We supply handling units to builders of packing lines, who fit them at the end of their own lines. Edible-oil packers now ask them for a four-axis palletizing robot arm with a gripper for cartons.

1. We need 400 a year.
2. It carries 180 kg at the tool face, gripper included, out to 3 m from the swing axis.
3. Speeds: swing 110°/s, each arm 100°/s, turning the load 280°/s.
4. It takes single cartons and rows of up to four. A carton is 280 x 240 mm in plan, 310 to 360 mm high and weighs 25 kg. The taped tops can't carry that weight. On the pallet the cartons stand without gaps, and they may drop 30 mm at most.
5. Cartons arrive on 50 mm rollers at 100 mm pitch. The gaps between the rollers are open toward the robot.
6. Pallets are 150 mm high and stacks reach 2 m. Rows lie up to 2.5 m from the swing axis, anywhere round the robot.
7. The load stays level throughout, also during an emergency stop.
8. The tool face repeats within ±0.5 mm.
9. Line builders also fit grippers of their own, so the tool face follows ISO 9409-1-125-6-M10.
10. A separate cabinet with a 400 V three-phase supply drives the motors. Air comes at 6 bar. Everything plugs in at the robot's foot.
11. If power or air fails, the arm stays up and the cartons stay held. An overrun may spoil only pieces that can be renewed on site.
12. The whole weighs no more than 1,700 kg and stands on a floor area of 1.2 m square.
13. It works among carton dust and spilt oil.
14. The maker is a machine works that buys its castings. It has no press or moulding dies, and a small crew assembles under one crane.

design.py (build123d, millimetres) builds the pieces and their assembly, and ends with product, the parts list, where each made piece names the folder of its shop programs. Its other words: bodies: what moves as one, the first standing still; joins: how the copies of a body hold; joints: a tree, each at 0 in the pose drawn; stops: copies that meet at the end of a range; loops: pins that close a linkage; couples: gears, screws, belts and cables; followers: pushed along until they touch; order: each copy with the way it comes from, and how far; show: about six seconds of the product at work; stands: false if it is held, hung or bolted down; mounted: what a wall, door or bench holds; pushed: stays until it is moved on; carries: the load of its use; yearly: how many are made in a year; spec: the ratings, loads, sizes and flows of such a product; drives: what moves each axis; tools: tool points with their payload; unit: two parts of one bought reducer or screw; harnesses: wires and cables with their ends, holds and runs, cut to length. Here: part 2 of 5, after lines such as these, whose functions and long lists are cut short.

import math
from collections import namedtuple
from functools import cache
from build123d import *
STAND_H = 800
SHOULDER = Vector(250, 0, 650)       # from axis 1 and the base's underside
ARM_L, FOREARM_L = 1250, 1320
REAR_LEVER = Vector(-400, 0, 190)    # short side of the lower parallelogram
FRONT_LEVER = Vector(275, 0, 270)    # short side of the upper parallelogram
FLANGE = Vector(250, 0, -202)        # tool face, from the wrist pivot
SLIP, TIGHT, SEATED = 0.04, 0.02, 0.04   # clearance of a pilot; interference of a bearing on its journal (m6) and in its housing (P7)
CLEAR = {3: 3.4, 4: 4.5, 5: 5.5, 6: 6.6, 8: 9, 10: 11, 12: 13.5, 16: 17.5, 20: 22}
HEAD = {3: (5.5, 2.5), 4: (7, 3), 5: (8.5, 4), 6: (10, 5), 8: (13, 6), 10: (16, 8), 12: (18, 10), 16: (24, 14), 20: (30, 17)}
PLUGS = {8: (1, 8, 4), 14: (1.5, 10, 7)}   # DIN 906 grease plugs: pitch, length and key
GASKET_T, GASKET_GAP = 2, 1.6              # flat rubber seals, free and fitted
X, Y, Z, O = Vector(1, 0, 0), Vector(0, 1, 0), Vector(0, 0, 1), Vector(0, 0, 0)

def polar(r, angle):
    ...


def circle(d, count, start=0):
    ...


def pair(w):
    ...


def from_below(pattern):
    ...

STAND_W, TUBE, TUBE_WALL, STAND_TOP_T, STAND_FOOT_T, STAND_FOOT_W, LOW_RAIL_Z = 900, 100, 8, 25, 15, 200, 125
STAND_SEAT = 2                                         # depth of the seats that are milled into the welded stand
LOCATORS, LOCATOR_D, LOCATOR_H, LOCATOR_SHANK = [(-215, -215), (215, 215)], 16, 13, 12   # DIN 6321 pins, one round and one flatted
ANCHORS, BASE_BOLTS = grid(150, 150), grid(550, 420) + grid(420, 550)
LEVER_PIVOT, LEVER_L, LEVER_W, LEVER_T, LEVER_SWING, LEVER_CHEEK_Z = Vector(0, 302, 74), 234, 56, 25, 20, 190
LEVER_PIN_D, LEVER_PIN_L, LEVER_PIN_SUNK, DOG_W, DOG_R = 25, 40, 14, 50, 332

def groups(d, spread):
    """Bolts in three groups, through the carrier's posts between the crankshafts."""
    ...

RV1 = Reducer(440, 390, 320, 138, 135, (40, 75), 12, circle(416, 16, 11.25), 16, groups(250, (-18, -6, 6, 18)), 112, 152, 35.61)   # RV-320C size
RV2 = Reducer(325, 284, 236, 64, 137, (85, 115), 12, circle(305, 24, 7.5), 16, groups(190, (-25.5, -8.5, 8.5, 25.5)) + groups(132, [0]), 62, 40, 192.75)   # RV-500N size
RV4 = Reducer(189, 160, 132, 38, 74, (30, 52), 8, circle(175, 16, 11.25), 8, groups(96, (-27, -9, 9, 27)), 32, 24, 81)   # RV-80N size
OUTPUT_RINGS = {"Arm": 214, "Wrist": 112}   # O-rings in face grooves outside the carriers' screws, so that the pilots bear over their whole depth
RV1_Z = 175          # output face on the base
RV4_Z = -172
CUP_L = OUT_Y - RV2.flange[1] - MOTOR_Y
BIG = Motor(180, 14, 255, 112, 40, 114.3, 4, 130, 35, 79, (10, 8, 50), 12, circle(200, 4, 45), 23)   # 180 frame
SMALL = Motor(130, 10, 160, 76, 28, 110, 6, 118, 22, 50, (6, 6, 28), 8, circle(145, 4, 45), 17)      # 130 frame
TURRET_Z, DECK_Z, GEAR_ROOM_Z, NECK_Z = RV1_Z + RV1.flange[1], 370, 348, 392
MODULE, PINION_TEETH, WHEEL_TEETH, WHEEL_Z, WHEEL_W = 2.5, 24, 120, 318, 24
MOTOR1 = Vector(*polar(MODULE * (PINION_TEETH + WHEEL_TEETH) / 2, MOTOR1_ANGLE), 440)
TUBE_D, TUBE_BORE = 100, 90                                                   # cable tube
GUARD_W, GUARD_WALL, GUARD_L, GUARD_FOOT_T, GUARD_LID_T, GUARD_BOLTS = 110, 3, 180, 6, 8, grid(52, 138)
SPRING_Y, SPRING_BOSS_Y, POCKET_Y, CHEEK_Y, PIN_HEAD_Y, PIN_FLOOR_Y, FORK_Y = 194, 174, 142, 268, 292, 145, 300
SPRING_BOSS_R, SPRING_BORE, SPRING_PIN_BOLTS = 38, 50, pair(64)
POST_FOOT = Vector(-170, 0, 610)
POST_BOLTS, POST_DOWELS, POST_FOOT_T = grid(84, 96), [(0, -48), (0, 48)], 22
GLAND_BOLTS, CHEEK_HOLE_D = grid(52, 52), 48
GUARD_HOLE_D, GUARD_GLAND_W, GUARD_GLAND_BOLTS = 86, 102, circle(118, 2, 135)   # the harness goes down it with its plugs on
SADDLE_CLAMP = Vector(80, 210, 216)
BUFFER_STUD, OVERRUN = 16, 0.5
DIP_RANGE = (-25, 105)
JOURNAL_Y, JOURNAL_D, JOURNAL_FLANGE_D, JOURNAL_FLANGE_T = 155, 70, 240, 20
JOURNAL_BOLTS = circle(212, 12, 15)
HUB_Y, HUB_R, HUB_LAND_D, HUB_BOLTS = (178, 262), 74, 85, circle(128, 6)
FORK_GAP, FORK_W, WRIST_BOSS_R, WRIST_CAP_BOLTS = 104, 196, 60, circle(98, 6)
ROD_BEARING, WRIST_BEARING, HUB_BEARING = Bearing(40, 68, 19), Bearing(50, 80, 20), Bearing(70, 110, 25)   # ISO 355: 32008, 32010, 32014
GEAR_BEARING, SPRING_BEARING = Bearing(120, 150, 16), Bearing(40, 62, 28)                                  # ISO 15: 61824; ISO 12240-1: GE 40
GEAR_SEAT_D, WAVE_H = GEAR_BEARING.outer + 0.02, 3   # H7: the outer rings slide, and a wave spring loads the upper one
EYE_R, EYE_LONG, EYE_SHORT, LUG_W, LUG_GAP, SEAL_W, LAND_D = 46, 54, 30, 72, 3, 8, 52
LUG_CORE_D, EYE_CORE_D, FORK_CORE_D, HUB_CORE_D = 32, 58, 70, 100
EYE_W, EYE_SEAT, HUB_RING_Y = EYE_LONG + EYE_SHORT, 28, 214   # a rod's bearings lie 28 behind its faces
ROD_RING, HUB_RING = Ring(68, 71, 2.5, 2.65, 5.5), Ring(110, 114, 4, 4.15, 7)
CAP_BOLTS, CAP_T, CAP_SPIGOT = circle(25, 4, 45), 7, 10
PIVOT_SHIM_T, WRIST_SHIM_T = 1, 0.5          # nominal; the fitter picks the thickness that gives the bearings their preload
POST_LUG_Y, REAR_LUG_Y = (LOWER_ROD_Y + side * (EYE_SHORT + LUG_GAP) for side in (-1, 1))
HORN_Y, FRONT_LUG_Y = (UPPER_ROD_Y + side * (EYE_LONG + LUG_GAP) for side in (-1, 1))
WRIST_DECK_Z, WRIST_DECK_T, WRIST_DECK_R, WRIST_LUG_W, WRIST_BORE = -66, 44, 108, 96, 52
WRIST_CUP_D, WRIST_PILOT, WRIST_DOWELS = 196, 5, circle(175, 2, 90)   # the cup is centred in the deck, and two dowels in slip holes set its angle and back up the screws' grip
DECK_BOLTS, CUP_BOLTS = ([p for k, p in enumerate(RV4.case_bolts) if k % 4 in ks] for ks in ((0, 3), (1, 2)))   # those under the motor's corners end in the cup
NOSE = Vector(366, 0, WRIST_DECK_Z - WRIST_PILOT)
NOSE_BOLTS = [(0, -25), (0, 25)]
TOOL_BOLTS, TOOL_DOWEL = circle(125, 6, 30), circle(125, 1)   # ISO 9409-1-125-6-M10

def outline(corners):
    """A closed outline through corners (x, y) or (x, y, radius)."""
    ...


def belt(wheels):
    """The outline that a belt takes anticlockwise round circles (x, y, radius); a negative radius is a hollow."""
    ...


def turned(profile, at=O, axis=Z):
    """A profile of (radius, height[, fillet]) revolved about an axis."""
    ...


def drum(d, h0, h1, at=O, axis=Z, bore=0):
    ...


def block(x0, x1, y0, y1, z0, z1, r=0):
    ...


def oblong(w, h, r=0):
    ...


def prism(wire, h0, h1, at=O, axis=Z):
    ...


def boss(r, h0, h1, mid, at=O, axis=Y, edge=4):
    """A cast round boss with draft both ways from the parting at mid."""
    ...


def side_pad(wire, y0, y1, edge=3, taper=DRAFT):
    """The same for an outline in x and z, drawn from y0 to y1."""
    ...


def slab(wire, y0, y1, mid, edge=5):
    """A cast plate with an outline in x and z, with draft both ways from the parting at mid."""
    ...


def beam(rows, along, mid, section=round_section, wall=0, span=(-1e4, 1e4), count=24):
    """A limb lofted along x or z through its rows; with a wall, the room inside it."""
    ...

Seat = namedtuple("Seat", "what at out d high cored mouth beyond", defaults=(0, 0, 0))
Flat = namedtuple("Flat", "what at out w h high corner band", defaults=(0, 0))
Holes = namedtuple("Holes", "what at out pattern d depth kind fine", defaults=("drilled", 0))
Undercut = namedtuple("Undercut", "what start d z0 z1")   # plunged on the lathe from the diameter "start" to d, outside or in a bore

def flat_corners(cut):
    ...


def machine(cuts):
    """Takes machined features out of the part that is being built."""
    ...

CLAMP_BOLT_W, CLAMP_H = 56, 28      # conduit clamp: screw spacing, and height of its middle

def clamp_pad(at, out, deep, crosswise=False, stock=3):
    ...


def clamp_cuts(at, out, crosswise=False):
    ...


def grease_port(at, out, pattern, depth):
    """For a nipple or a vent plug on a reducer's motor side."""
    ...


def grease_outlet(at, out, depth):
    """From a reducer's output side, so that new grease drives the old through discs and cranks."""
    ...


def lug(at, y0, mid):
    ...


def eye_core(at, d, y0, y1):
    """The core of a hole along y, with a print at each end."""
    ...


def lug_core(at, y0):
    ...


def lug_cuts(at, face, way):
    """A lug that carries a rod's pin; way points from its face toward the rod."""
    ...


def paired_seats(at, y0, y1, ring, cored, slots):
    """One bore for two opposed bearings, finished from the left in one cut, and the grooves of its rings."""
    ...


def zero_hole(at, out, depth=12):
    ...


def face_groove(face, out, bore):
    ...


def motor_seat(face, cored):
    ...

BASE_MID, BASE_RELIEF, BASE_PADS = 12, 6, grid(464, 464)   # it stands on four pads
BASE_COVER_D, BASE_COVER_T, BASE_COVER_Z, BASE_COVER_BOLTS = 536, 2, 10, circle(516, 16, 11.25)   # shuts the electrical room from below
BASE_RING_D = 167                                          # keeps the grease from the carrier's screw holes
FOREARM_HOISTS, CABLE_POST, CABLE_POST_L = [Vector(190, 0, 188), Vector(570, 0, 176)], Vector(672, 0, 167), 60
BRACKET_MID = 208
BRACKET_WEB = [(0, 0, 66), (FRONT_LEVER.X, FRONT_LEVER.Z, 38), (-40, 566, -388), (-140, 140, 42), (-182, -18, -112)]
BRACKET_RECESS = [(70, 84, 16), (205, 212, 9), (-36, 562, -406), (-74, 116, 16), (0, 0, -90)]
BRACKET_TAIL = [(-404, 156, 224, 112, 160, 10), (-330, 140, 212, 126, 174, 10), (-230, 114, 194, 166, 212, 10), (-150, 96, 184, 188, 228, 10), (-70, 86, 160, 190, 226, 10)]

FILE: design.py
@cache
def elbow_bracket_skin():
    with BuildPart() as skin:
        add(slab(belt(BRACKET_WEB), BRACKET_MID - 23, BRACKET_MID + 23, BRACKET_MID, 6))
        add(beam(BRACKET_TAIL, X, None, count=9))
        add([side_pad(belt(BRACKET_RECESS), BRACKET_MID + side * 25, BRACKET_MID + side * 9, 4, 3) for side in (1, -1)], mode=Mode.SUBTRACT)
        add(boss(HUB_R, HUB_Y[0] - 3, HUB_Y[1] + 3, BRACKET_MID))
        add([lug(FRONT_LEVER, FRONT_LUG_Y, BRACKET_MID), lug(REAR_LEVER, REAR_LUG_Y, REAR_LUG_Y + LUG_W + 3)])
        add(slab(Pos(SADDLE_CLAMP.X, SADDLE_CLAMP.Z - 18) * oblong(72, 44, 6), SADDLE_CLAMP.Y - 16, SADDLE_CLAMP.Y + 16, BRACKET_MID, 3))
    return skin.part


ELBOW_BRACKET_CUTS = [
    Seat("cap face", Y * HUB_Y[1], Y, 2 * HUB_R + 6, 6), Seat("hub face", Y * HUB_Y[0], -Y, 2 * HUB_R + 6, 4),
    *paired_seats(O, *HUB_Y, HUB_RING, HUB_CORE_D, [HUB_RING_Y]),
    Holes("cap screws", Y * HUB_Y[1], Y, HUB_BOLTS, 6, 16, "tapped"),
    *lug_cuts(FRONT_LEVER, FRONT_LUG_Y, -1), *lug_cuts(REAR_LEVER, REAR_LUG_Y, -1),
    *clamp_cuts(SADDLE_CLAMP, Z)]


def elbow_bracket_cores():
    return [eye_core(O, HUB_CORE_D, *HUB_Y), lug_core(FRONT_LEVER, FRONT_LUG_Y), lug_core(REAR_LEVER, REAR_LUG_Y)]


def make_elbow_bracket():
    with BuildPart() as bracket:
        add(elbow_bracket_skin())
        add(elbow_bracket_cores(), mode=Mode.SUBTRACT)
        machine(ELBOW_BRACKET_CUTS)
    return bracket.part


# ================================================================ levelling rods and post
Rod = namedtuple("Rod", "length depth bow recesses")
LOWER_ROD = Rod(ARM_L, 72, 58, [(90, 585), (665, 1160)])
UPPER_ROD = Rod(FOREARM_L, 62, 0, [(85, 125), (150, 440), (480, 720), (760, 1170), (1195, 1235)])
ROD_W = 46


def rod_strip(rod, x0, x1, half):
    """A strip with round ends along a rod's bowed middle line."""
    ends = [Vector(x, 4 * rod.bow * x * (rod.length - x) / rod.length ** 2) for x in (x0, (x0 + x1) / 2, x1)]
    if not rod.bow:
        return belt([(x0, 0, half), (x1, 0, half)])
    arc = Edge.make_three_point_arc(*ends)
    at, way = [arc @ t for t in (0, 0.5, 1)], [arc % t * half for t in (0, 0.5, 1)]
    low, high = [p - Z.cross(t) for p, t in zip(at, way)], [p + Z.cross(t) for p, t in zip(at, way)]
    return Wire([Edge.make_three_point_arc(*points) for points in (low, (low[2], at[2] + way[2], high[2]), high[::-1], (high[0], at[0] - way[0], low[0]))])


@cache
def rod_skin(length):
    """An I-section between two eyes; the first eye reaches to the left, the second to the right."""
    rod = LOWER_ROD if length == ARM_L else UPPER_ROD
    with BuildPart() as skin:
        add(slab(rod_strip(rod, 0, length, rod.depth / 2), -ROD_W / 2, ROD_W / 2, 0, 6))
        add([Solid.make_loft([Plane.XZ.offset(side * y) * rod_strip(rod, x0 + 12, x1 - 12, rod.depth / 2 - rim) for y, rim in ((ROD_W / 2 + 1, 14), (14, 16), (11, 19))], ruled=True)
             for x0, x1 in rod.recesses for side in (1, -1)], mode=Mode.SUBTRACT)
        add([boss(EYE_R, -EYE_SHORT - 3, EYE_LONG + 3, 0), boss(EYE_R, -EYE_LONG - 3, EYE_SHORT + 3, 0, X * length)])
    return skin.part


def rod_cuts(length):
    cuts = []
    for at, y0, y1 in ((O, -EYE_SHORT, EYE_LONG), (X * length, -EYE_LONG, EYE_SHORT)):
        cuts += [Seat("eye face", at + Y * y, out, 2 * EYE_R + 6, 6) for y, out in ((y1, Y), (y0, -Y))]
        cuts += paired_seats(at, y0, y1, ROD_RING, EYE_CORE_D, [y1 - EYE_SEAT - ROD_RING.t, y0 + EYE_SEAT + ROD_RING.t - ROD_RING.slot])
    return cuts


def rod_cores(length):
    return [eye_core(O, EYE_CORE_D, -EYE_SHORT, EYE_LONG), eye_core(X * length, EYE_CORE_D, -EYE_LONG, EYE_SHORT)]


def rod(length):
    with BuildPart() as link:
        add(rod_skin(length))
        add(rod_cores(length), mode=Mode.SUBTRACT)
        machine(rod_cuts(length))
    return link.part


def make_lower_rod():
    return rod(ARM_L)


def make_upper_rod():
    return rod(FOREARM_L)


POST_EYE = SHOULDER + REAR_LEVER - POST_FOOT


@cache
def levelling_post_skin():
    mid = POST_LUG_Y - LUG_W / 2
    with BuildPart() as skin:
        add(slab(Pos(0, POST_FOOT_T / 2) * oblong(132, POST_FOOT_T + 9, 6), -62, 62, mid, 3))
        add(slab(belt([(-50, 22, 10), (50, 22, 10), (POST_EYE.X, POST_EYE.Z, 30)]), mid - 28, mid + 28, mid, 6))
        recess = belt([(-24, 52, 12), (30, 52, 12), (POST_EYE.X - 4, POST_EYE.Z - 76, 14)])
        add([side_pad(recess, mid + side * 30, mid + side * 10, 4, 4) for side in (1, -1)], mode=Mode.SUBTRACT)
        add(lug(POST_EYE, POST_LUG_Y - LUG_W, mid))
    return skin.part


LEVELLING_POST_CUTS = [
    *lug_cuts(POST_EYE, POST_LUG_Y, 1), Flat("foot", O, -Z, 160, 156, 6),
    Holes("screws", O, -Z, POST_BOLTS, CLEAR[12], 28), Holes("dowels", O, -Z, POST_DOWELS, 10, 28, "reamed"),
    Holes("screw seats", Z * (POST_FOOT_T + 5), Z, POST_BOLTS, 22, 5, "flat")]


def make_levelling_post():
    with BuildPart() as post:
        add(levelling_post_skin())
        add(lug_core(POST_EYE, POST_LUG_Y - LUG_W), mode=Mode.SUBTRACT)
        machine(LEVELLING_POST_CUTS)
    return post.part


# ================================================================ wrist
HORN_ROWS = [(-40, 10, 168, -42, 42, 8), (20, -10, 168, -42, 43, 8), (70, 30, 172, -38, 44, 8), (105, 76, 180, -32, 45, 8), (150, 136, 212, -22, 46, 8), (215, 208, 272, -13, 47, 8), (262, 250, 300, -11, 48, 8)]
WRIST_DECK = Vector(FLANGE.X, 0, WRIST_DECK_Z)
WRIST_PAD_Y = WRIST_DECK_R + 3
WRIST_PADS = [(WRIST_DECK + out * WRIST_PAD_Y + Z * 13, out) for out in (Y, -Y)]   # for the hose clamp and the cable plate


def wrist_deck():
    """Broad shoulders lead the load past the motor's window into the web."""
    low, top = NOSE.Z - 5, WRIST_DECK_Z + WRIST_DECK_T
    with BuildPart() as deck:
        add(prism(belt([(0, 0, WRIST_DECK_R), (-62, 74, 30), (-126, 24, 14), (-126, -24, 14), (-62, -74, 30)]), -20, 70, WRIST_DECK))
        add(prism(outline([(300, -48), (NOSE.X + 16, -44, 10), (NOSE.X + 18, 0), (NOSE.X + 16, 44, 10), (300, 48)]), WRIST_DECK_Z - 20, WRIST_DECK_Z + 70))
        add(slab(outline([(110, WRIST_DECK_Z + 6), (148, low, 10), (410, low), (410, top - 12), (310, top - 10, 60), (240, top, 60), (110, top)]), -120, 120, 0, 0), mode=Mode.INTERSECT)
    return deck.part


@cache
def wrist_body_skin():
    with BuildPart() as skin:
        add(slab(belt([(0, 0, 60), (168, -50, 12), (166, 30, 12)]), -46, 46, 0, 6))
        add(beam(HORN_ROWS, Z, 0, count=14))
        add(boss(52, -WRIST_LUG_W / 2 - 3, WRIST_LUG_W / 2 + 3, 0))
        add([lug(FRONT_LEVER, HORN_Y - LUG_W, 0), *(clamp_pad(at, out, 20) for at, out in WRIST_PADS)])
        recess = belt([(74, -33, 14), (142, -33, 14), (150, 118, 14), (74, 64, 14)])
        add([side_pad(recess, 50, 18, 5, 4), side_pad(recess, -50, -2, 5, 3)], mode=Mode.SUBTRACT)
        add(wrist_deck())
    return skin.part


WRIST_BODY_CUTS = [
    Seat("pivot face", Y * (WRIST_LUG_W / 2), Y, 112, 4), Seat("pivot face", Y * (-WRIST_LUG_W / 2), -Y, 112, 4),
    Seat("shaft bore", Y * (-WRIST_LUG_W / 2 - 4), Y, WRIST_BORE, WRIST_LUG_W + 4, 42, WRIST_LUG_W + 4),
    *lug_cuts(FRONT_LEVER, HORN_Y, 1), *(cut for at, out in WRIST_PADS for cut in clamp_cuts(at, out)),
    Flat("deck face", Vector(FLANGE.X + 8, 0, NOSE.Z), -Z, 280, 240, 7),
    Seat("cup pilot", WRIST_DECK, -Z, WRIST_CUP_D, WRIST_PILOT, 0, WRIST_PILOT),
    Flat("motor window", WRIST_DECK + Z * (WRIST_DECK_T + 1), -Z, SMALL.frame + 3, SMALL.frame + 3, WRIST_DECK_T + 1, SMALL.corner),
    Holes("drive screws", WRIST_DECK, -Z, DECK_BOLTS, RV4.case_m, 26, "tapped"),
    Holes("drive dowels", WRIST_DECK, -Z, WRIST_DOWELS, 10.1, 11, "reamed"),
    Holes("valve bracket screws", NOSE, -Z, NOSE_BOLTS, 8, 18, "tapped")]


def wrist_body_cores():
    return [eye_core(O, 42, -WRIST_LUG_W / 2, WRIST_LUG_W / 2), lug_core(FRONT_LEVER, HORN_Y - LUG_W)]


def make_wrist_body():
    with BuildPart() as wrist:
        add(wrist_body_skin())
        add(wrist_body_cores(), mode=Mode.SUBTRACT)
        machine(WRIST_BODY_CUTS)
    return wrist.part


# ================================================================ motor cups
# z runs from the reducer's flange to the motor's face.
CUP_BACK, CUP_SEAT = CUP_L - 26, CUP_L - 13
CUP_PORTS = circle(250, 2, 90)


@cache
def motor_cup_skin():
    r, pilot = RV2.flange_d / 2, RV2.pilot_d / 2
    return turned([(pilot - 2.5, -3), (r + 1.5, -3), (r, CUP_L, 2), (119, CUP_L), (116, CUP_L + 3), (52, CUP_L + 3), (51, CUP_BACK - 4), (pilot - 4, CUP_BACK - 4, 5)])


MOTOR_CUP_CUTS = [
    Seat("rim", O, -Z, RV2.flange_d + 8, 4, RV2.pilot_d - 8), Seat("reducer pilot", Z * 20, -Z, RV2.pilot_d, 20, RV2.pilot_d - 9, 20),
    Seat("motor face", Z * CUP_L, Z, 244, 6, 100), *motor_seat(Z * CUP_L, 100),
    Holes("screw seats", Z * CUP_L, Z, RV2.case_bolts, 24, CUP_L - CUP_SEAT, "flat"), Holes("reducer screws", Z * CUP_SEAT, Z, RV2.case_bolts, CLEAR[RV2.case_m], CUP_SEAT + 0.5, "flat"),
    Holes("motor screws", Z * CUP_L, Z, BIG.bolts, 12, 20, "tapped"), grease_port(Z * CUP_L, Z, CUP_PORTS, 33)]


def make_motor_cup():
    with BuildPart() as cup:
        add(motor_cup_skin())
        machine(MOTOR_CUP_CUTS)
    return cup.part


# ================================================================ turned pieces
def shaft(steps, bores=(), chamfer=0.8, least=7):
    """The profile of a turned piece from its diameters and bores, each (diameter, from, to); edges beyond the least radius are chamfered."""
    outside = [(d / 2, z) for d, z0, z1 in steps for z in (z0, z1)]
    inside = [(d / 2, z) for d, z0, z1 in bores for z in (z0, z1)] or [(0, outside[0][1]), (0, outside[-1][1])]
    points, profile = [Vector(*p) for p in outside + inside[::-1]], []
    for k, p in enumerate(points):
        a, b = points[k - 1] - p, points[(k + 1) % len(points)] - p
        edge = p.X > least and b.cross(a).Z > 0 and min(a.length, b.length) > 2 * chamfer
        profile += [(q.X, q.Y) for q in ((p + a.normalized() * chamfer, p + b.normalized() * chamfer) if edge else (p,))]
    return profile


def lathe_piece(profile, cuts=()):
    with BuildPart() as piece:
        with BuildSketch(Plane.XZ):
            Polygon(*profile, align=None)
        revolve(axis=Axis.Z)
        machine(cuts)
    return piece.part


def sunk(what, at, out, pattern, m, sink, through):
    """Counterbored holes for socket screws."""
    return [Holes(what + " seats", at, out, pattern, HEAD[m][0] + 1, sink, "flat"), Holes(what + "s", at - out * sink, out, pattern, CLEAR[m], through - sink + 0.5, "flat")]


TUBE_L, LINER_D, LINER_L = NECK_Z - (RV1_Z - 30), TUBE_BORE + 2, 16
CABLE_TUBE = shaft([(140, -6, 0), (TUBE_D - SLIP, 0, TUBE_L)], [(LINER_D, -6, LINER_L - 5), (TUBE_BORE, LINER_L - 5, TUBE_L - LINER_L - 1), (LINER_D, TUBE_L - LINER_L - 1, TUBE_L)], 1)
# The liners keep the harness off the tube's mouths. Each is pressed in until its bead snaps into a groove, which holds it in the cold as well
BEAD_D, BEAD_RAMP, BEAD_DEEP, BEAD_ROOM = LINER_D + 0.8, 3, 12, 0.2
TUBE_LINER = ([(LINER_D / 2 - 0.4, -LINER_L), (BEAD_D / 2, BEAD_RAMP - LINER_L)] + shaft([(BEAD_D, -LINER_L, 0), (TUBE_D - 3, 0, 5)])[2:-2]
              + [(45.5, 5), (43, 4), (40, 1), (40, 3 - LINER_L), (43, -LINER_L)])
LINER_SHANK = [Undercut("shank behind the bead", BEAD_D, LINER_D + 0.1, -BEAD_DEEP - BEAD_ROOM, 0)]
BEAD_GROOVES = [Undercut("groove for the liner's bead", LINER_D, BEAD_D + 2 * BEAD_ROOM, *span) for span in ((BEAD_DEEP - 6, LINER_L - 5), (TUBE_L - LINER_L - 1, TUBE_L - BEAD_DEEP))]
CABLE_TUBE_CUTS = [Holes("screws", Z * -6, -Z, circle(122, 4, 45), CLEAR[6], 7)]


def make_cable_tube():
    return lathe_piece(CABLE_TUBE, BEAD_GROOVES + CABLE_TUBE_CUTS)


def make_tube_liner():
    return lathe_piece(TUBE_LINER, LINER_SHANK)


WRIST_CUP_L = WRIST_DECK_Z - RV4_Z - RV4.flange[1]
WRIST_CUP = shaft([(WRIST_CUP_D - SLIP, 0, WRIST_CUP_L)],
                  [(RV4.pilot_d, 0, 19), (150, 19, WRIST_CUP_L - 24), (48, WRIST_CUP_L - 24, WRIST_CUP_L - 7), (SMALL.spigot, WRIST_CUP_L - 7, WRIST_CUP_L)], 0.5)
WRIST_CUP_PORTS = [grease_port(Vector(*polar(WRIST_CUP_D / 2, a), 24), Vector(*polar(1, a)), [(0, 0)], 26) for a in (135, 225)]
WRIST_CUP_CUTS = [Holes("drive screws", Z * WRIST_CUP_L, Z, DECK_BOLTS, CLEAR[8], WRIST_CUP_L + 0.5, "flat"), Holes("motor screws", Z * WRIST_CUP_L, Z, SMALL.bolts, 8, 16, "tapped"),
                  Holes("dowels", Z * WRIST_CUP_L, Z, WRIST_DOWELS, 10, 10, "reamed"), face_groove(Z * WRIST_CUP_L, Z, SMALL.ring), Holes("reducer screws", O, -Z, CUP_BOLTS, 8, 20, "tapped")]
WRIST_CUP_ZERO = zero_hole(Vector(-WRIST_CUP_D / 2, 0, 36), -X)


def make_wrist_cup():
    return lathe_piece(WRIST_CUP, [*WRIST_CUP_CUTS, *WRIST_CUP_PORTS, WRIST_CUP_ZERO])


TOOL_FLANGE_T = RV4_Z - FLANGE.Z
TOOL_FLANGE = shaft([(160, 0, TOOL_FLANGE_T + 4)], [(80, 0, 8), (0, 8, TOOL_FLANGE_T), (RV4.carrier_d, TOOL_FLANGE_T, TOOL_FLANGE_T + 4)], 0.4)   # ISO 9409-1: 160 across, 80 H7 pilot
CARRIER_DOWEL = circle(64, 1, 60)
# The flange shuts the wrist's grease room from below, so its screw holes are blind.
TOOL_FLANGE_CUTS = [Holes("tool screws", O, -Z, TOOL_BOLTS, 10, 19, "tapped"), Holes("carrier screws", Z * TOOL_FLANGE_T, Z, RV4.out_bolts, 8, 17, "tapped"),
                    Holes("dowel", O, -Z, TOOL_DOWEL, 10, 11, "reamed"), Holes("carrier dowel", Z * TOOL_FLANGE_T, Z, CARRIER_DOWEL, 10, 11, "reamed"),
                    face_groove(Z * TOOL_FLANGE_T, Z, OUTPUT_RINGS["Wrist"]), Holes("grease outlet", Z * TOOL_FLANGE_T, Z, [(0, 0)], 16, 15)]
TOOL_FLANGE_ZERO, TOOL_FLANGE_DRAIN = zero_hole(Vector(-80, 0, TOOL_FLANGE_T / 2), -X), grease_outlet(Vector(*polar(80, 120), 18), Vector(*polar(1, 120)), 78)


def make_tool_flange():
    return lathe_piece(TOOL_FLANGE, [*TOOL_FLANGE_CUTS, TOOL_FLANGE_ZERO, *TOOL_FLANGE_DRAIN])


NUT_Z, NUT_D, NUT_PITCH, NUT_T = 88, 65, 2, 14      # KMK 13 locknut
ELBOW_JOURNAL = shaft([(JOURNAL_FLANGE_D - SLIP, 0, JOURNAL_FLANGE_T), (HUB_LAND_D, JOURNAL_FLANGE_T, 34), (JOURNAL_D + TIGHT, 34, NUT_Z - 5), (NUT_D - 3.2, NUT_Z - 5, NUT_Z), (NUT_D, NUT_Z, NUT_Z + NUT_T)])
ELBOW_JOURNAL_CUTS = sunk("screw", Z * JOURNAL_FLANGE_T, Z, JOURNAL_BOLTS, 10, 10, JOURNAL_FLANGE_T)


def make_elbow_journal():
    return lathe_piece(ELBOW_JOURNAL, ELBOW_JOURNAL_CUTS)


COVER_T = 9
HUB_CAP = shaft([(HUB_BEARING.outer - 0.2, -4, 0), (2 * HUB_R - 4, 0, COVER_T)], [(98, -4, 2), (0, 2, COVER_T)])
HUB_CAP_CUTS = sunk("screw", Z * COVER_T, Z, HUB_BOLTS, 6, 4, COVER_T)


def make_hub_cap():
    return lathe_piece(HUB_CAP, HUB_CAP_CUTS)


WRIST_CAP_D, WRIST_CUP_Y = 2 * WRIST_BOSS_R - 4, FORK_W / 2 - 12   # the cap's bore of 73 is the 32010's abutment, and clears its cage
WRIST_CAP = shaft([(WRIST_BEARING.outer - 0.2, -12 - WRIST_SHIM_T, 0), (WRIST_CAP_D, 0, COVER_T)], [(73, -12 - WRIST_SHIM_T, 3), (0, 3, COVER_T)], 0.3)
WRIST_CAP_CUTS = sunk("screw", Z * COVER_T, Z, WRIST_CAP_BOLTS, 6, 4, COVER_T)


def make_wrist_cap():
    return lathe_piece(WRIST_CAP, WRIST_CAP_CUTS)


# The right cap is the slope switch's cam. Its low arc passes the roller by 0.5; at the range's end a ramp of 30 degrees has pushed it in by 1.6, and it trips at 2
CAM_R, CAM_LOW_R, CAM_RAMP, CAM_LEAD, ROLLER_R, ROLLER_GAP = 63, WRIST_CAP_D / 2, 30, 3, 6, 0.5
CAM_CAP = shaft([(WRIST_BEARING.outer - 0.2, -12 - WRIST_SHIM_T, 0), (2 * CAM_R, 0, COVER_T)], [(73, -12 - WRIST_SHIM_T, 3), (0, 3, COVER_T)], 0.3)


def cam_track():
    """From outside down a ramp, round a hollow, along the low arc, and out again: the ends of each stretch, and the centres of the two hollows."""
    ends, centres = [], []
    for dip, side in zip(DIP_RANGE, (-1, 1)):
        a = dip - side * CAM_LEAD
        foot, centre = Vector(*polar(CAM_LOW_R, a)), Vector(*polar(CAM_LOW_R + ROLLER_R, a))
        ramp = centre - Vector(*polar(ROLLER_R, a - side * CAM_RAMP))
        ends += [foot, ramp, ramp + Vector(*polar(16, a + side * (90 - CAM_RAMP)))][::side]
        centres.append(centre)
    return ends, centres


def make_cam_cap():
    ends, _ = cam_track()
    with BuildPart() as cap:
        add(turned(CAM_CAP))
        with BuildSketch():
            with BuildLine():
                Line(*ends[:2])
                for a, b, r in zip(ends[1:], ends[2:], (ROLLER_R, -CAM_LOW_R, ROLLER_R)):
                    RadiusArc(a, b, r)
                Line(*ends[4:])
                RadiusArc(ends[5], ends[0], ends[0].length)
            make_face()
        extrude(amount=COVER_T, dir=Z, mode=Mode.SUBTRACT)
        machine(WRIST_CAP_CUTS)
    return cap.part


def make_wrist_shim():
    return plate(Wire.make_circle(WRIST_CAP_D / 2), WRIST_SHIM_T, rounds([(0, 0)], WRIST_BEARING.outer + 1) + rounds(WRIST_CAP_BOLTS, CLEAR[6]))


# The shaft slides in up to its collar; the retainer's screws draw cone, spacer and wrist against it. The far end has a thread for a puller
WRIST_LAND_D, WRIST_CONE_Y, WRIST_END_Y, RETAINER_T, RETAINER_BOLTS = 62, WRIST_CUP_Y - WRIST_BEARING.width, WRIST_CUP_Y - 1, 14, circle(30, 4, 45)
WRIST_SHAFT = shaft([(WRIST_BEARING.bore + TIGHT, -WRIST_END_Y, 1 - WRIST_LUG_W / 2), (WRIST_BORE - TIGHT, 1 - WRIST_LUG_W / 2, WRIST_LUG_W / 2),
                     (WRIST_LAND_D, WRIST_LUG_W / 2, WRIST_CONE_Y), (WRIST_BEARING.bore + TIGHT, WRIST_CONE_Y, WRIST_END_Y)])
WRIST_SHAFT_CUTS = [Holes("retainer screws", Z * -WRIST_END_Y, -Z, RETAINER_BOLTS, 8, 21, "tapped"), Holes("puller thread", Z * WRIST_END_Y, Z, [(0, 0)], 12, 20, "tapped")]
WRIST_SPACER = shaft([(WRIST_LAND_D, WRIST_LUG_W / 2, WRIST_CONE_Y)], [(WRIST_BEARING.bore + 0.06, WRIST_LUG_W / 2, WRIST_CONE_Y)])
WRIST_RETAINER = shaft([(57, 0, RETAINER_T)])
WRIST_RETAINER_CUTS = sunk("screw", Z * RETAINER_T, Z, RETAINER_BOLTS, 8, 8, RETAINER_T)


def make_wrist_shaft():
    return lathe_piece(WRIST_SHAFT, WRIST_SHAFT_CUTS)


def make_wrist_retainer():
    return lathe_piece(WRIST_RETAINER, WRIST_RETAINER_CUTS)


def make_wrist_spacer():
    return lathe_piece(WRIST_SPACER)


PIN_ENDS = (CAP_SPIGOT + 1 - LUG_W, LUG_GAP + EYE_W - CAP_SPIGOT)   # from the lug's face
COLLAR_T = LUG_GAP + EYE_SEAT - ROD_BEARING.width
ROD_PIN = shaft([(ROD_BEARING.bore - SLIP, PIN_ENDS[0], 0), (LAND_D, 0, COLLAR_T), (ROD_BEARING.bore + TIGHT, COLLAR_T, PIN_ENDS[1])])
CAP_PILOT_D, CAP_PILOT_L = 12, 7   # centres the cap, and with it the seal's land, in the pin
ROD_PIN_CUTS = [cut for end, out in zip(PIN_ENDS, (-Z, Z)) for cut in (Holes("cap screws", Z * end, out, CAP_BOLTS, 8, 19, "tapped"),
                                                                        Holes("cap pilot", Z * end, out, [(0, 0)], CAP_PILOT_D, CAP_PILOT_L + 1, "reamed"))]
PIVOT_CAP = shaft([(CAP_PILOT_D - SLIP, -CAP_SPIGOT - CAP_PILOT_L, -CAP_SPIGOT), (LAND_D, -CAP_SPIGOT, 0), (84, 0, CAP_T)], least=5)
PIVOT_CAP_CUTS = sunk("screw", Z * CAP_T, Z, CAP_BOLTS, 8, 8, CAP_T + CAP_SPIGOT)


def make_rod_pin():
    return lathe_piece(ROD_PIN, ROD_PIN_CUTS)


def make_pivot_cap():
    return lathe_piece(PIVOT_CAP, PIVOT_CAP_CUTS)


def make_pivot_shim():
    return plate(Wire.make_circle(ROD_BEARING.bore / 2 - 1), PIVOT_SHIM_T, rounds(CAP_BOLTS, 8.5) + rounds([(0, 0)], CAP_PILOT_D + 0.6))


# A plain pin in two bushes, with the spring's spherical bearing between them: 140 MPa under the bearing, 60 at the one shoulder
BUSH_L = SPRING_Y - SPRING_BEARING.width / 2 - PIN_FLOOR_Y
PIN_SHOULDER = SPRING_Y + SPRING_BEARING.width / 2 + BUSH_L + 0.2 - PIN_HEAD_Y
SPRING_PIN = shaft([(SPRING_BEARING.bore - TIGHT, PIN_FLOOR_Y + 1 - PIN_HEAD_Y, PIN_SHOULDER), (SPRING_BORE - SLIP, PIN_SHOULDER, 0), (80, 0, 9)])
SPRING_BUSH = shaft([(SPRING_BORE - SLIP, 0, BUSH_L)], [(SPRING_BEARING.bore + TIGHT, 0, BUSH_L)], 0.5)
SPRING_PIN_CUTS = sunk("screw", Z * 9, Z, SPRING_PIN_BOLTS, 6, 4, 9)


def make_spring_pin():
    return lathe_piece(SPRING_PIN, SPRING_PIN_CUTS)


def make_spring_bush():
    return lathe_piece(SPRING_BUSH)


# ================================================================ first axis gears
BACKLASH = 0.12
PINION_Z = (WHEEL_Z - 1 - MOTOR1.Z, WHEEL_Z + WHEEL_W + 1 - MOTOR1.Z, -20)   # tip, end of teeth and end of hub, from the motor's face
PINION = shaft([(MODULE * (PINION_TEETH + 2), *PINION_Z[:2]), (53, *PINION_Z[1:])], [(20, PINION_Z[0], PINION_Z[0] + 14), (CLEAR[12], PINION_Z[0] + 14, -BIG.shaft_l), (BIG.shaft_d + 0.02, -BIG.shaft_l, PINION_Z[2])])
KEYWAY_R, KEY_RELIEF_D, KEY_RELIEF_Z = BIG.shaft_d / 2 + 3.3, 44, (1 - BIG.shaft_l, 5 - BIG.shaft_l)   # DIN 6885 keyway; the groove at its end takes the chips

def gear_outline(teeth):
    """Involute teeth of 20 degrees, the first on the x axis."""
    pitch_r = MODULE * teeth / 2
    base_r, tip_r, root_r = pitch_r * math.cos(math.radians(20)), pitch_r + MODULE, pitch_r - 1.25 * MODULE
    involute = lambda r: math.tan(math.acos(min(base_r / r, 1))) - math.acos(min(base_r / r, 1))
    half = lambda r: math.degrees((math.pi * MODULE / 2 - BACKLASH) / (2 * pitch_r) + involute(pitch_r) - involute(r))
    radii, edges = [max(root_r, base_r), pitch_r, tip_r], []
    for k in range(teeth):
        at = 360 * k / teeth
        up, down = [polar(r, at - half(r)) for r in radii], [polar(r, at + half(r)) for r in radii[::-1]]
        feet = [polar(root_r, at + turn) for turn in (-half(root_r), half(root_r), 360 / teeth - half(root_r))]
        tooth = [Edge.make_three_point_arc(*up), Edge.make_line(up[2], down[0]), Edge.make_three_point_arc(*down)]
        if root_r < base_r:
            tooth = [Edge.make_line(feet[0], up[0]), *tooth, Edge.make_line(down[2], feet[1])]
        edges += [*tooth, Edge.make_line(feet[1], feet[2])]
    return Wire(edges)


def make_pinion():
    with BuildPart() as pinion:
        add(turned(PINION))
        add(prism(gear_outline(PINION_TEETH), PINION_Z[0] - 1, 0), mode=Mode.INTERSECT)
        add([drum(KEY_RELIEF_D, *KEY_RELIEF_Z), block(0, KEYWAY_R, -BIG.key[0] / 2, BIG.key[0] / 2, KEY_RELIEF_Z[0] + 1, 0)], mode=Mode.SUBTRACT)
    return pinion.part


def make_centre_gear():
    """Supplied with the first reducer: the wheel, and the sun that drives the planets."""
    low = RV1_Z + carrier_end(RV1)
    with BuildPart() as gear:
        add(prism(gear_outline(WHEEL_TEETH), WHEEL_Z, WHEEL_Z + WHEEL_W))
        add([drum(GEAR_BEARING.bore + TIGHT, low - GEAR_BEARING.width, GEAR_ROOM_Z + GEAR_BEARING.width), drum(128, low, GEAR_ROOM_Z), drum(RV1.sun_d - 0.4, low + 2, WHEEL_Z - 4)])
        add(drum(TUBE_D + 6, 0, 400), mode=Mode.SUBTRACT)
    return gear.part


# ================================================================ reducers; teeth, lobes and pins are left plain
def level(rv, part):
    return round(rv.length * part)


def case_start(rv):
    return level(rv, 0.07)


def race_w(rv):
    return level(rv, 0.18)


def seal_w(rv):
    return level(rv, 0.09)


def race_d(rv):
    return rv.carrier_d + round(0.6 * (rv.pilot_d - rv.carrier_d))


def carrier_end(rv):
    return level(rv, 0.86 if rv is RV1 else 1)


def disc_span(rv):
    return level(rv, 0.36), level(rv, 0.36) + 2 * level(rv, 0.13)


def planet_span(rv):
    """The hollow unit has its planets at the back, the others just behind the output face."""
    return (level(rv, 0.88), rv.length - 1) if rv is RV1 else (level(rv, 0.04), level(rv, 0.15))


def ring_groove(rv):
    return rv.flange[1] + 8


def posts(rv, room):
    z0, z1 = disc_span(rv)
    fillers = groups(172, [0]) if rv is RV2 else []
    return [drum(CLEAR[rv.out_m] * 1.7 + 2 * room, z0 - 1, z1 + 1, Vector(*p)) for p in rv.out_bolts + fillers]


def crank_d(rv):
    return round(rv.carrier_d * 0.11)


def make_reducer_case(rv):
    (z0, z1), groove = disc_span(rv), ring_groove(rv)
    with BuildPart() as case:
        add(turned(shaft([(rv.pilot_d - SLIP, case_start(rv), rv.flange[0]), (rv.flange_d, *rv.flange), (rv.pilot_d - SLIP, rv.flange[1], rv.length - 4)],
                         [(race_d(rv), case_start(rv), z0), (rv.carrier_d + 1, z0, z1), (race_d(rv), z1, rv.length - 4)])))
        add(drum(rv.pilot_d + 1, groove - 2, groove + 2, bore=rv.pilot_d - 5), mode=Mode.SUBTRACT)
        machine([Holes("case screws", Z * rv.flange[1], Z, rv.case_bolts, CLEAR[rv.case_m], rv.flange[1] - rv.flange[0] + 1)])
    return case.part


def head_seat(rv):
    return {16: 116, 8: 60}[rv.out_m]


CARRIER_TAPS = [Holes("carrier screws", O, -Z, RV1.out_bolts, RV1.out_m, 30, "tapped")]


def make_reducer_carrier(rv):
    (z0, z1), end = disc_span(rv), carrier_end(rv)
    with BuildPart() as carrier:
        add([turned(shaft([(rv.carrier_d - SLIP, a, b)], [(rv.bore, a, b)], 0.4)) for a, b in ((0, z0), (z1, end))])
        add(posts(rv, 0))
        # two shoulders clamp the main bearings against the case's ring gear
        add([drum(rv.carrier_d + 8, a, b, bore=rv.bore) for a, b in ((case_start(rv) + seal_w(rv) + 0.2, z0 - race_w(rv)), (z1 + race_w(rv), z1 + race_w(rv) + 4))])
        machine(CARRIER_TAPS if rv is RV1 else sunk("carrier screw", Z * end, Z, rv.out_bolts, rv.out_m, end - head_seat(rv), end))
        machine([Holes("crankshaft bearings", Z * end, Z, circle(2 * rv.crank_r, 3), crank_d(rv), end - 3, "flat")])
        if rv is RV1:
            add(drum(GEAR_SEAT_D, end - GEAR_BEARING.width, end + 1), mode=Mode.SUBTRACT)
        else:
            add([drum(2 * rv.crank_r - rv.sun_d + 3, 2, planet_span(rv)[1] + 1, Vector(*p)) for p in circle(2 * rv.crank_r, 3)], mode=Mode.SUBTRACT)
        if rv is RV4:
            machine([Holes("dowel", O, -Z, from_below(CARRIER_DOWEL), 10 + TIGHT, 12, "flat")])
    return carrier.part


THROW = 1.5


def make_cycloid_disc(rv, side):
    z0, z1 = sorted((sum(disc_span(rv)) / 2, disc_span(rv)[side > 0]))
    with BuildPart() as disc:
        add(drum(rv.carrier_d - 2 * THROW, z0, z1, X * (side * THROW), bore=rv.bore + 2 * THROW))
        add(posts(rv, 2), mode=Mode.SUBTRACT)
        add([drum(crank_d(rv) + 6, z0, z1, Vector(*p) + X * (side * THROW)) for p in circle(2 * rv.crank_r, 3)], mode=Mode.SUBTRACT)
    return disc.part


def make_crankshaft(rv):
    (z0, z1), planet = disc_span(rv), planet_span(rv)
    with BuildPart() as crank:
        add(drum(crank_d(rv), 3, rv.length - 2))
        add([drum(crank_d(rv) + 6, z0, (z0 + z1) / 2, X * -THROW), drum(crank_d(rv) + 6, (z0 + z1) / 2, z1, X * THROW), drum(2 * rv.crank_r - rv.sun_d - 0.4, *planet)])
    return crank.part


def make_main_bearing(rv):
    return lathe_piece(shaft([(race_d(rv), 0, race_w(rv))], [(rv.carrier_d + 0.02, 0, race_w(rv))]))


def make_input_gear(rv, motor, reach):
    """The sun gear, keyed on the motor's shaft; z runs from the motor's face, reach is the way to the output face."""
    tip, end, hub = planet_span(rv)[0] - reach, -motor.shaft_l, rv.bore - 3
    with BuildPart() as gear:
        add(turned(shaft([(rv.sun_d - 0.4, tip, end - 14), (hub, end - 14, -12)], [(HEAD[motor.bolt_m][0] + 2, tip, end - 20), (CLEAR[motor.bolt_m], end - 20, end), (motor.shaft_d + 0.02, end, -12)])))
        add(block(0, motor.shaft_d / 2 + 3.3, -motor.key[0] / 2, motor.key[0] / 2, end + 2, 0), mode=Mode.SUBTRACT)
    return gear.part


O_RINGS = {**{f"{name} reducer O-ring": (rv.pilot_d - 5, 3) for name, rv in (("Swing", RV1), ("Arm", RV2), ("Wrist", RV4))},
           **{f"{name} reducer output O-ring": (bore, 3) for name, bore in OUTPUT_RINGS.items()},
           "Arm motor O-ring": (BIG.ring, 3), "Wrist motor O-ring": (SMALL.ring, 3), "Base O-ring": (BASE_RING_D, 3), "Tube O-ring": (TUBE_D, 3)}


def make_o_ring(bore, cord):
    with BuildPart() as ring:
        Torus((bore + cord) / 2, cord / 2)
    return ring.part


# ================================================================ servo motors; z runs from the flange into the motor
MOTOR_FLANGE_T, SOCKET_H = {12: 18, 8: 12}, 22


def chamfered_square(w, c):
    return outline([(*p, 3) for p in flat_corners(Flat("", O, Z, w, w, 0, c))])


def power_socket(motor):
    return Vector(motor.frame / 2 + SOCKET_H, 0, motor.length - 62) if motor is BIG else Vector(62, 27, motor.length + 12)


def encoder_socket(motor):
    return Vector(motor.cap_d / 2 + SOCKET_H, 0 if motor is BIG else -10, motor.length + motor.cap_l / 2 + 1)


def motor_rooms(motor):
    """The diameter inside the frame, and where the winding and the brake lie."""
    return motor.frame - 26, (26, round(motor.length * 0.68)), (round(motor.length * 0.68) + 14, motor.length)


def make_motor_frame(motor):
    flange_t, (room, winding, brake) = MOTOR_FLANGE_T[motor.bolt_m], motor_rooms(motor)
    with BuildPart() as frame:
        add(prism(chamfered_square(motor.frame - 4, motor.corner * 2), flange_t, motor.length - 1))
        add([prism(chamfered_square(motor.frame, motor.corner * 2), a, b) for a, b in ((flange_t, 40), (winding[1], motor.length))])
        add([drum(HEAD[motor.bolt_m][0] + 16, flange_t, motor.length, Vector(*p) * 1.04) for p in motor.bolts], mode=Mode.SUBTRACT)
        add([prism(chamfered_square(motor.frame, motor.corner), 0, flange_t), turned(shaft([(motor.spigot - SLIP, -motor.spigot_l, 2)], chamfer=0.3)), drum(motor.socket + 9, -SOCKET_H - 3, 0, power_socket(motor), X)])
        add([drum(room, *winding), drum(room - 30, brake[0], brake[1] - 6), drum(motor.shaft_d + 5.06, -motor.spigot_l, motor.length), drum(motor.socket + 4, -12, 1, power_socket(motor), X, motor.socket)], mode=Mode.SUBTRACT)
        machine([Holes("flange screws", Z * flange_t, Z, motor.bolts, CLEAR[motor.bolt_m], flange_t + 1)])
    return frame.part


def make_motor_stator(motor):
    room, (z0, z1), _ = motor_rooms(motor)
    return lathe_piece(shaft([(room - 14, z0 + 2, z0 + 16), (room, z0 + 16, z1 - 16), (room - 14, z1 - 16, z1 - 2)], [(round(room * 0.6), z0 + 2, z1 - 2)]))


def key_at(motor):
    return Vector(motor.shaft_d / 2 + 3 - motor.key[1], 0, 6 + motor.key[2] / 2 - motor.shaft_l)


def key_outline(motor, less=0):
    w, _, length = motor.key
    return belt([(0, side * (length - w) / 2, (w - less) / 2) for side in (-1, 1)])


def shaft_tap(motor):
    return [Holes("end screw", Z * -motor.shaft_l, -Z, [(0, 0)], motor.bolt_m, 2 * motor.bolt_m + 2, "tapped")]


def make_motor_rotor(motor):
    room, (z0, z1), _ = motor_rooms(motor)
    neck = motor.shaft_d + 5
    with BuildPart() as rotor:
        add(turned(shaft([(motor.shaft_d, -motor.shaft_l, -4), (neck, -4, z0 + 0.1), (neck + 10, z0 + 0.1, z0 + 16), (round(room * 0.6) - 1.6, z0 + 16, z1 - 16), (neck + 10, z1 - 16, z1 - 0.1),
                          (neck, z1 - 0.1, motor.length - 1), (12, motor.length - 1, motor.length + 16)])))
        add(prism(key_outline(motor, TIGHT), 0, 12, key_at(motor), X), mode=Mode.SUBTRACT)   # P9 keyseat
        machine(shaft_tap(motor))
    return rotor.part


def make_motor_brake(motor):
    room, _, (z0, z1) = motor_rooms(motor)
    return lathe_piece(shaft([(room - 30, z0, z1 - 20), (room - 44, z1 - 20, z1 - 15), (room - 34, z1 - 15, z1 - 10)], [(motor.shaft_d + 5.4, z0, z1 - 10)]))


def make_motor_encoder(motor):
    with BuildPart() as encoder:
        add(turned([(0, motor.length), (motor.cap_d / 2, motor.length), (motor.cap_d / 2 - 1, motor.length + motor.cap_l, 5), (0, motor.length + motor.cap_l)]))
        add(drum(22, -SOCKET_H - 8, 0, encoder_socket(motor), X))
        add([drum(12.2, motor.length - 1, motor.length + 18), drum(19, -10, 1, encoder_socket(motor), X, 16)], mode=Mode.SUBTRACT)
    return encoder.part


def make_key(motor):
    with BuildPart() as key:   # DIN 6885 A
        add(prism(key_outline(motor), 0, motor.key[1], key_at(motor), X))
    return key.part


# ================================================================ bearings, seals, gas spring and small bought parts
def raceway(bearing, z):
    section = (bearing.outer - bearing.bore) / 2
    return bearing.outer / 2 - section * (0.44 - 0.28 * z / bearing.width)


def make_bearing_cup(b):
    """The outer ring of a tapered roller bearing; its broad face is at z = 0."""
    return lathe_piece([(raceway(b, 0), 0), (b.outer / 2 - 1, 0), (b.outer / 2, 1), (b.outer / 2, 0.76 * b.width), (raceway(b, 0.76 * b.width), 0.76 * b.width)])


def make_bearing_cone(b):
    """The inner ring with its rollers."""
    r, w = b.bore / 2, b.width
    return lathe_piece([(r, 0.2), (r + 4, 0.2), (r + 4, 1.5), (raceway(b, 1.5) - 0.03, 1.5), (raceway(b, 0.8 * w) - 0.03, 0.8 * w), (r + 8, 0.85 * w), (r + 8, w), (r + 1, w), (r, w - 1)])


def make_ring(bore, outer, width):
    return lathe_piece(shaft([(outer, 0, width)], [(bore, 0, width)]))


def make_ball_race(b, inner):
    mid, r = (b.bore + b.outer) / 4 + (-0.02 if inner else 0.02), (b.bore if inner else b.outer) / 2
    profile = [(r, 0), (mid - 2 if inner else mid + 2, 0), (mid, 3), (mid + 3, b.width / 2), (mid, b.width - 3), (mid - 2 if inner else mid + 2, b.width), (r, b.width)]
    return lathe_piece(profile if inner else profile[::-1])


def make_lip_seal(bore, outer, width):
    r, big = bore / 2, outer / 2
    return lathe_piece([(r + 1, 0), (big, 0), (big, width), (big - 2, width), (big - 2, 2), (r + 3, 2), (r + 2.5, width - 1), (r, width - 1), (r, width - 3)])


def make_locknut():
    with BuildPart() as nut:
        add(turned(shaft([(85, 0, NUT_T)], [(NUT_D, 0, NUT_T)])))
        with PolarLocations(42.5, 4):
            Box(6, 7, 3 * NUT_T, mode=Mode.SUBTRACT)
    return nut.part


def make_wave_spring():
    """A gapped ring of four waves, a little higher than its room."""
    t, rise = 0.8, WAVE_H - 0.8 + 0.2
    sections = [Rot(0, 0, a) * Pos(72, 0, WAVE_H / 2 + polar(rise / 2, 4 * a)[1]) * (Plane.XZ * oblong(4.6, t)) for a in (7.5 * k for k in range(1, 48))]
    with BuildPart() as spring:
        add(Solid.make_loft(sections))
    return spring.part


SPHERE_D, SPRING_EYE_D, SPRING_EYE_W = 53, 84, 22


def make_spherical_ring(inner):
    b = SPRING_BEARING
    with BuildPart() as ring:
        with BuildSketch(Plane.XZ):
            with Locations(((b.bore + b.outer) / 4, 0)):
                Rectangle((b.outer - b.bore) / 2, b.width if inner else SPRING_EYE_W)
            Circle(SPHERE_D / 2 - 0.02 * inner, mode=Mode.INTERSECT if inner else Mode.SUBTRACT)
        revolve(axis=Axis.Z)
    return ring.part


def spring_eye(reach):
    """A flat eye, and its tongue along z."""
    eye = prism(belt([(0, 0, SPRING_EYE_D / 2), (0, reach, 26)]), -SPRING_EYE_W / 2, SPRING_EYE_W / 2, O, -Y)
    return eye - drum(SPRING_BEARING.outer - TIGHT, -20, 20, O, Y)


def make_gas_spring_cylinder():
    with BuildPart() as cylinder:
        add([turned(shaft([(95, 82, 335)], chamfer=2)), spring_eye(90)])
        add(drum(65.1, 90, 340), mode=Mode.SUBTRACT)
    return cylinder.part


def make_gas_spring_rod():
    with BuildPart() as ram:
        add([turned(shaft([(65, -294, -48)], chamfer=2)), spring_eye(-56)])
    return ram.part


def make_buffer(stop):
    r, top = stop.d / 2, stop.h - 6
    folds = [(r - 1 - 2 * (k % 2 == 0), 4 + (top - 4) * k / 6) for k in range(7)]
    with BuildPart() as buffer:   # stud, foot, crumpling tube and face are one solid
        add(turned([(0, -BUFFER_STUD), (6, -BUFFER_STUD), (6, 0), (r - 3, 0), *folds, (r, top), (r, stop.h, 3), (0, stop.h)]))
    return buffer.part


def make_retaining_ring(ring):
    with BuildPart() as coil:   # its two turns are one solid
        add(drum(ring.groove, 0, ring.t, bore=ring.groove - 2 * ring.wall))
        add(block(0, ring.groove, -2, 2, -1, ring.t + 1), mode=Mode.SUBTRACT)
    return coil.part


def make_grease_plug(m):
    _, length, key = PLUGS[m]
    with BuildPart() as plug:   # DIN 906; its thread is drawn without the taper
        add(turned(shaft([(m, -length, 0)], chamfer=0.5, least=1)))
        with BuildSketch():
            RegularPolygon(key / 2, 6, major_radius=False)
        extrude(amount=-length / 2, mode=Mode.SUBTRACT)
    return plug.part


def make_locating_pin(flatted):
    r, shank = (LOCATOR_D - TIGHT) / 2, (LOCATOR_SHANK + TIGHT) / 2
    with BuildPart() as pin:   # DIN 6321, form B or C
        add(turned([(0, -LOCATOR_SHANK), (shank - 0.6, -LOCATOR_SHANK), (shank, 1.5 - LOCATOR_SHANK), (shank, 0), (r, 0), (r, LOCATOR_H - 3.5), (r - 1, LOCATOR_H), (0, LOCATOR_H)]))
        if flatted:
            add(prism(outline([(0, -10), (7, 0), (0, 10), (-7, 0)]), 0, LOCATOR_H) + drum(LOCATOR_D, -LOCATOR_SHANK, 0), mode=Mode.INTERSECT)
    return pin.part


def make_shoulder_screw():
    with BuildPart() as pin:   # ISO 7379
        add(turned(shaft([(20, -27, 0), (LEVER_PIN_D - SLIP, 0, LEVER_PIN_L), (36, LEVER_PIN_L, LEVER_PIN_L + 16)], chamfer=0.5)))
        with BuildSketch(Plane.XY.offset(LEVER_PIN_L + 16)):
            RegularPolygon(6, 6, major_radius=False)
        extrude(amount=-10, mode=Mode.SUBTRACT)
    return pin.part


def make_anchor_bolt():
    with BuildPart() as anchor:   # stud, washer and nut; what lies in the floor is left out
        add([turned(shaft([(16, -STAND_FOOT_T, 42)], chamfer=1.5)), drum(30, 0, 3)])
        with BuildSketch(Plane.XY.offset(3)):
            RegularPolygon(12, 6, major_radius=False)
        extrude(amount=14.8)
    return anchor.part


def make_screw(m, length):
    head, key = HEAD[m]
    with BuildPart() as screw:   # ISO 4762
        add(turned([(0, -length), (m / 2 - 0.4, -length), (m / 2, 0.4 - length), (m / 2, 0), (head / 2, 0), (head / 2, 0.9 * m), (head / 2 - 0.1 * m, m), (0, m)]))
        with BuildSketch(Plane.XY.offset(m)):
            RegularPolygon(key / 2, 6, major_radius=False)
        extrude(amount=-0.55 * m, mode=Mode.SUBTRACT)
    return screw.part


def make_nut(m, flats, high):
    with BuildPart() as nut:
        with BuildSketch():
            RegularPolygon(flats / 2, 6, major_radius=False)
            Circle(m / 2, mode=Mode.SUBTRACT)
        extrude(amount=high)
    return nut.part


def make_piston_nut():
    with BuildPart() as nut:   # ISO 10511, with its nylon ring
        add([make_nut(16, 24, 14.8), turned([(8, 14), (11.3, 14), (9.6, 19.6), (8, 19.6)])])
    return nut.part


CABLE_POST_TAP = [Holes("screw", Z * CABLE_POST_L, Z, [(0, 0)], 8, 24, "tapped")]


def make_cable_post():
    """A spacer on the forearm, to which the user ties hoses."""
    with BuildPart() as post:
        with BuildSketch():
            RegularPolygon(6.5, 6, major_radius=False)
        extrude(amount=CABLE_POST_L)
        add(drum(8, -14, 0))
        machine(CABLE_POST_TAP)
    return post.part


def make_dowel():
    return lathe_piece(shaft([(10, 0, 20)], chamfer=1))


def make_grease_nipple():
    with BuildPart() as nipple:
        with BuildSketch():
            RegularPolygon(5.5, 6, major_radius=False)
        extrude(amount=4)
        add(turned([(0, -8), (4, -8), (4, 1), (2.2, 4), (2.2, 7), (3.3, 9), (2, 12), (0, 12)]))
    return nipple.part


CLAMP_SEAT = 40


def make_clamp(bore):
    """A two-shell polyamide clamp; its two screws draw it shut and hold it down."""
    with BuildPart() as clamp:   # both shells as one solid; the upper one goes on after the cables
        with BuildSketch(Plane.XZ):
            with Locations((0, CLAMP_SEAT / 2)):
                RectangleRounded(CLAMP_BOLT_W + 14, CLAMP_SEAT, 2)
            with Locations((0, CLAMP_H)):
                Circle(bore / 2 + 5)
                Circle(bore / 2, mode=Mode.SUBTRACT)
        extrude(amount=12, both=True)
        machine(sunk("screw", Z * 60, Z, pair(CLAMP_BOLT_W), 6, 60 - CLAMP_SEAT, 60))
    return clamp.part


TRUMPET_R, TRUMPET_FLARE = 32, 75


def make_trumpet_clamp():
    """The wrist's hose clamp; its flared mouth keeps the hoses from kinking as they wind round the wrist."""
    centre = (HOSES_D / 2 + 0.5 + TRUMPET_R, 11)
    with BuildPart() as clamp:
        with BuildSketch(Plane.XY.offset(CLAMP_H)):
            with BuildLine():
                throat, back = [CenterArc(centre, r, 180, -TRUMPET_FLARE) for r in (TRUMPET_R, TRUMPET_R - 4)]
                Line(throat @ 0, back @ 0)
                Line(throat @ 1, back @ 1)
            make_face()
        revolve(axis=Axis(Z * CLAMP_H, Y))
        add(make_clamp(HOSES_D))
    return clamp.part


def make_tie_mount():
    with BuildPart() as mount:
        add([prism(oblong(76, 24, 4), 0, 6), prism(outline([(-20, 2), (20, 2), (2, 46, 3), (-14, 46, 3)]), -12, 12, O, -Y)])
        add(block(-10, 0, -13, 13, 36, 40), mode=Mode.SUBTRACT)
        machine([Holes("screws", Z * 6, Z, pair(CLAMP_BOLT_W), CLEAR[6], 7)])
    return mount.part


def make_guard_gland():
    with BuildPart() as gland:   # its two halves, which close round the laid harness, are one solid
        add([prism(oblong(GUARD_GLAND_W, GUARD_GLAND_W, 8), 0, 6), turned(shaft([(52, 2, 12), (56, 12, 30)], chamfer=1.5))])
        add(drum(JACKETS_D, -1, 32), mode=Mode.SUBTRACT)
        machine([Holes("screws", Z * 6, Z, GUARD_GLAND_BOLTS, CLEAR[6], 7)])
    return gland.part


SOCKET_BACK, PLUG_RING_Z, CONTACTS_Z, PLUG_TOP = -30, 8, 24, 56   # the plug pair in the turret's cheek
INSERT_T, GRIP_IN = 2, 10   # its contact inserts are plain discs


def make_cheek_socket():
    """Its insert clips in from behind, with the cables and their grip on it."""
    with BuildPart() as socket:
        add([prism(oblong(68, 68, 8), 0, 6), turned(shaft([(CHEEK_HOLE_D - 2, SOCKET_BACK, CONTACTS_Z)]))])
        add([drum(40, SOCKET_BACK + 2 * GRIP_IN, CONTACTS_Z - INSERT_T), drum(BUNDLE_D, SOCKET_BACK - 1, 0)], mode=Mode.SUBTRACT)
        machine([Holes("screws", Z * 6, Z, GLAND_BOLTS, CLEAR[6], 7)])
    return socket.part


def make_conduit_gland():
    """The arm harness's plug, with its coupling ring; its back grips the conduit."""
    with BuildPart() as plug:
        add(turned(shaft([(56, PLUG_RING_Z, 28), (50, 28, PLUG_TOP)], chamfer=1.5)))
        add([drum(CHEEK_HOLE_D - 2, 0, CONTACTS_Z), drum(CONDUIT_D, CONTACTS_Z + INSERT_T, PLUG_TOP + 1)], mode=Mode.SUBTRACT)
    return plug.part


CONDUIT_D, BUNDLE_D, LEADS_D, TRUNK_D, JACKETS_D, BRANCH_D, HOSES_D = 36, 23, 24, 23, 32, 18, 27   # what the clamps and glands close round


# ================================================================ plates and tubes
def plate(wire, thickness, windows=(), cuts=()):
    with BuildPart() as piece:
        with BuildSketch():
            add(Face(wire))
            for window in windows:
                add(Face(window), mode=Mode.SUBTRACT)
        extrude(amount=thickness)
        machine(cuts)
    return piece.part


def rounds(pattern, d):
    return [Pos(*p) * Wire.make_circle(d / 2) for p in pattern]


STAND_FLOOR = STAND_TOP_T - STAND_SEAT
STAND_TOP_CUTS = [*(Seat("seat", Vector(*p, STAND_FLOOR), Z, 144, STAND_SEAT + 0.5) for p in BASE_PADS), Holes("base bolts", Z * STAND_FLOOR, Z, BASE_BOLTS, 20, STAND_FLOOR + 6, "tapped"),
                  Holes("locating pins", Z * STAND_TOP_T, Z, LOCATORS, LOCATOR_SHANK, STAND_SEAT + LOCATOR_SHANK + 2, "reamed")]
LEG_L, RAIL_L, RAIL_W, VENT_D = STAND_H - STAND_FLOOR - STAND_FOOT_T, STAND_W - 2 * TUBE, 80, 6


def make_stand_top(cuts=STAND_TOP_CUTS):
    return plate(oblong(STAND_W + 20, STAND_W + 20, 12), STAND_TOP_T, rounds([(0, 0)], BASE_COVER_D + 8), cuts)   # the base's cover passes the opening


def make_base_cover():
    return plate(Wire.make_circle(BASE_COVER_D / 2), BASE_COVER_T, rounds(BASE_COVER_BOLTS, CLEAR[5]))


def make_base_gasket():
    return plate(Wire.make_circle(BASE_COVER_D / 2), GASKET_T, rounds(BASE_COVER_BOLTS, CLEAR[5]) + rounds([(0, 0)], BASE_COVER_D - 40))


def make_stand_foot():
    return plate(oblong(STAND_FOOT_W, STAND_FOOT_W, 10), STAND_FOOT_T, rounds(ANCHORS, 18))


def make_stop_lever():
    r = LEVER_W / 2
    return plate(outline([(-r, -r, r - 1), (r, -r, r - 1), (r, LEVER_L, 6), (-r, LEVER_L, 6)]), LEVER_T, rounds([(0, 0)], LEVER_PIN_D + 0.5))


# ---------------------------------------------------------------- guard over the first axis, in which the harness twists
def make_guard_foot():
    return plate(Wire.make_circle(82), GUARD_FOOT_T, rounds([(0, 0)], TUBE_D + 3) + rounds(GUARD_BOLTS, CLEAR[6]))


def make_guard_tube():
    return plate(oblong(GUARD_W, GUARD_W, 2 * GUARD_WALL), GUARD_L, [oblong(GUARD_W - 2 * GUARD_WALL, GUARD_W - 2 * GUARD_WALL, GUARD_WALL)])


GUARD_LID_CUTS = [Holes("gland screws", Z * GUARD_LID_T, Z, GUARD_GLAND_BOLTS, 6, GUARD_LID_T + 2, "tapped")]


def make_guard_lid(cuts=GUARD_LID_CUTS):
    return plate(oblong(GUARD_W + 6, GUARD_W + 6, 9), GUARD_LID_T, rounds([(0, 0)], GUARD_HOLE_D), cuts)


# ---------------------------------------------------------------- the stand's tubes
def box_tube(w, h, length):
    with BuildPart() as tube:
        with BuildSketch():
            RectangleRounded(w, h, 9)
            RectangleRounded(w - 2 * TUBE_WALL, h - 2 * TUBE_WALL, 9 - TUBE_WALL, mode=Mode.SUBTRACT)
        extrude(amount=length)
        machine([Holes("vent", Vector(0, -h / 2, length / 2), -Y, [(0, 0)], VENT_D, TUBE_WALL + 2)])
    return tube.part


def make_stand_leg():
    return box_tube(TUBE, TUBE, LEG_L)


def make_stand_rail():
    return box_tube(RAIL_W, TUBE, RAIL_L)
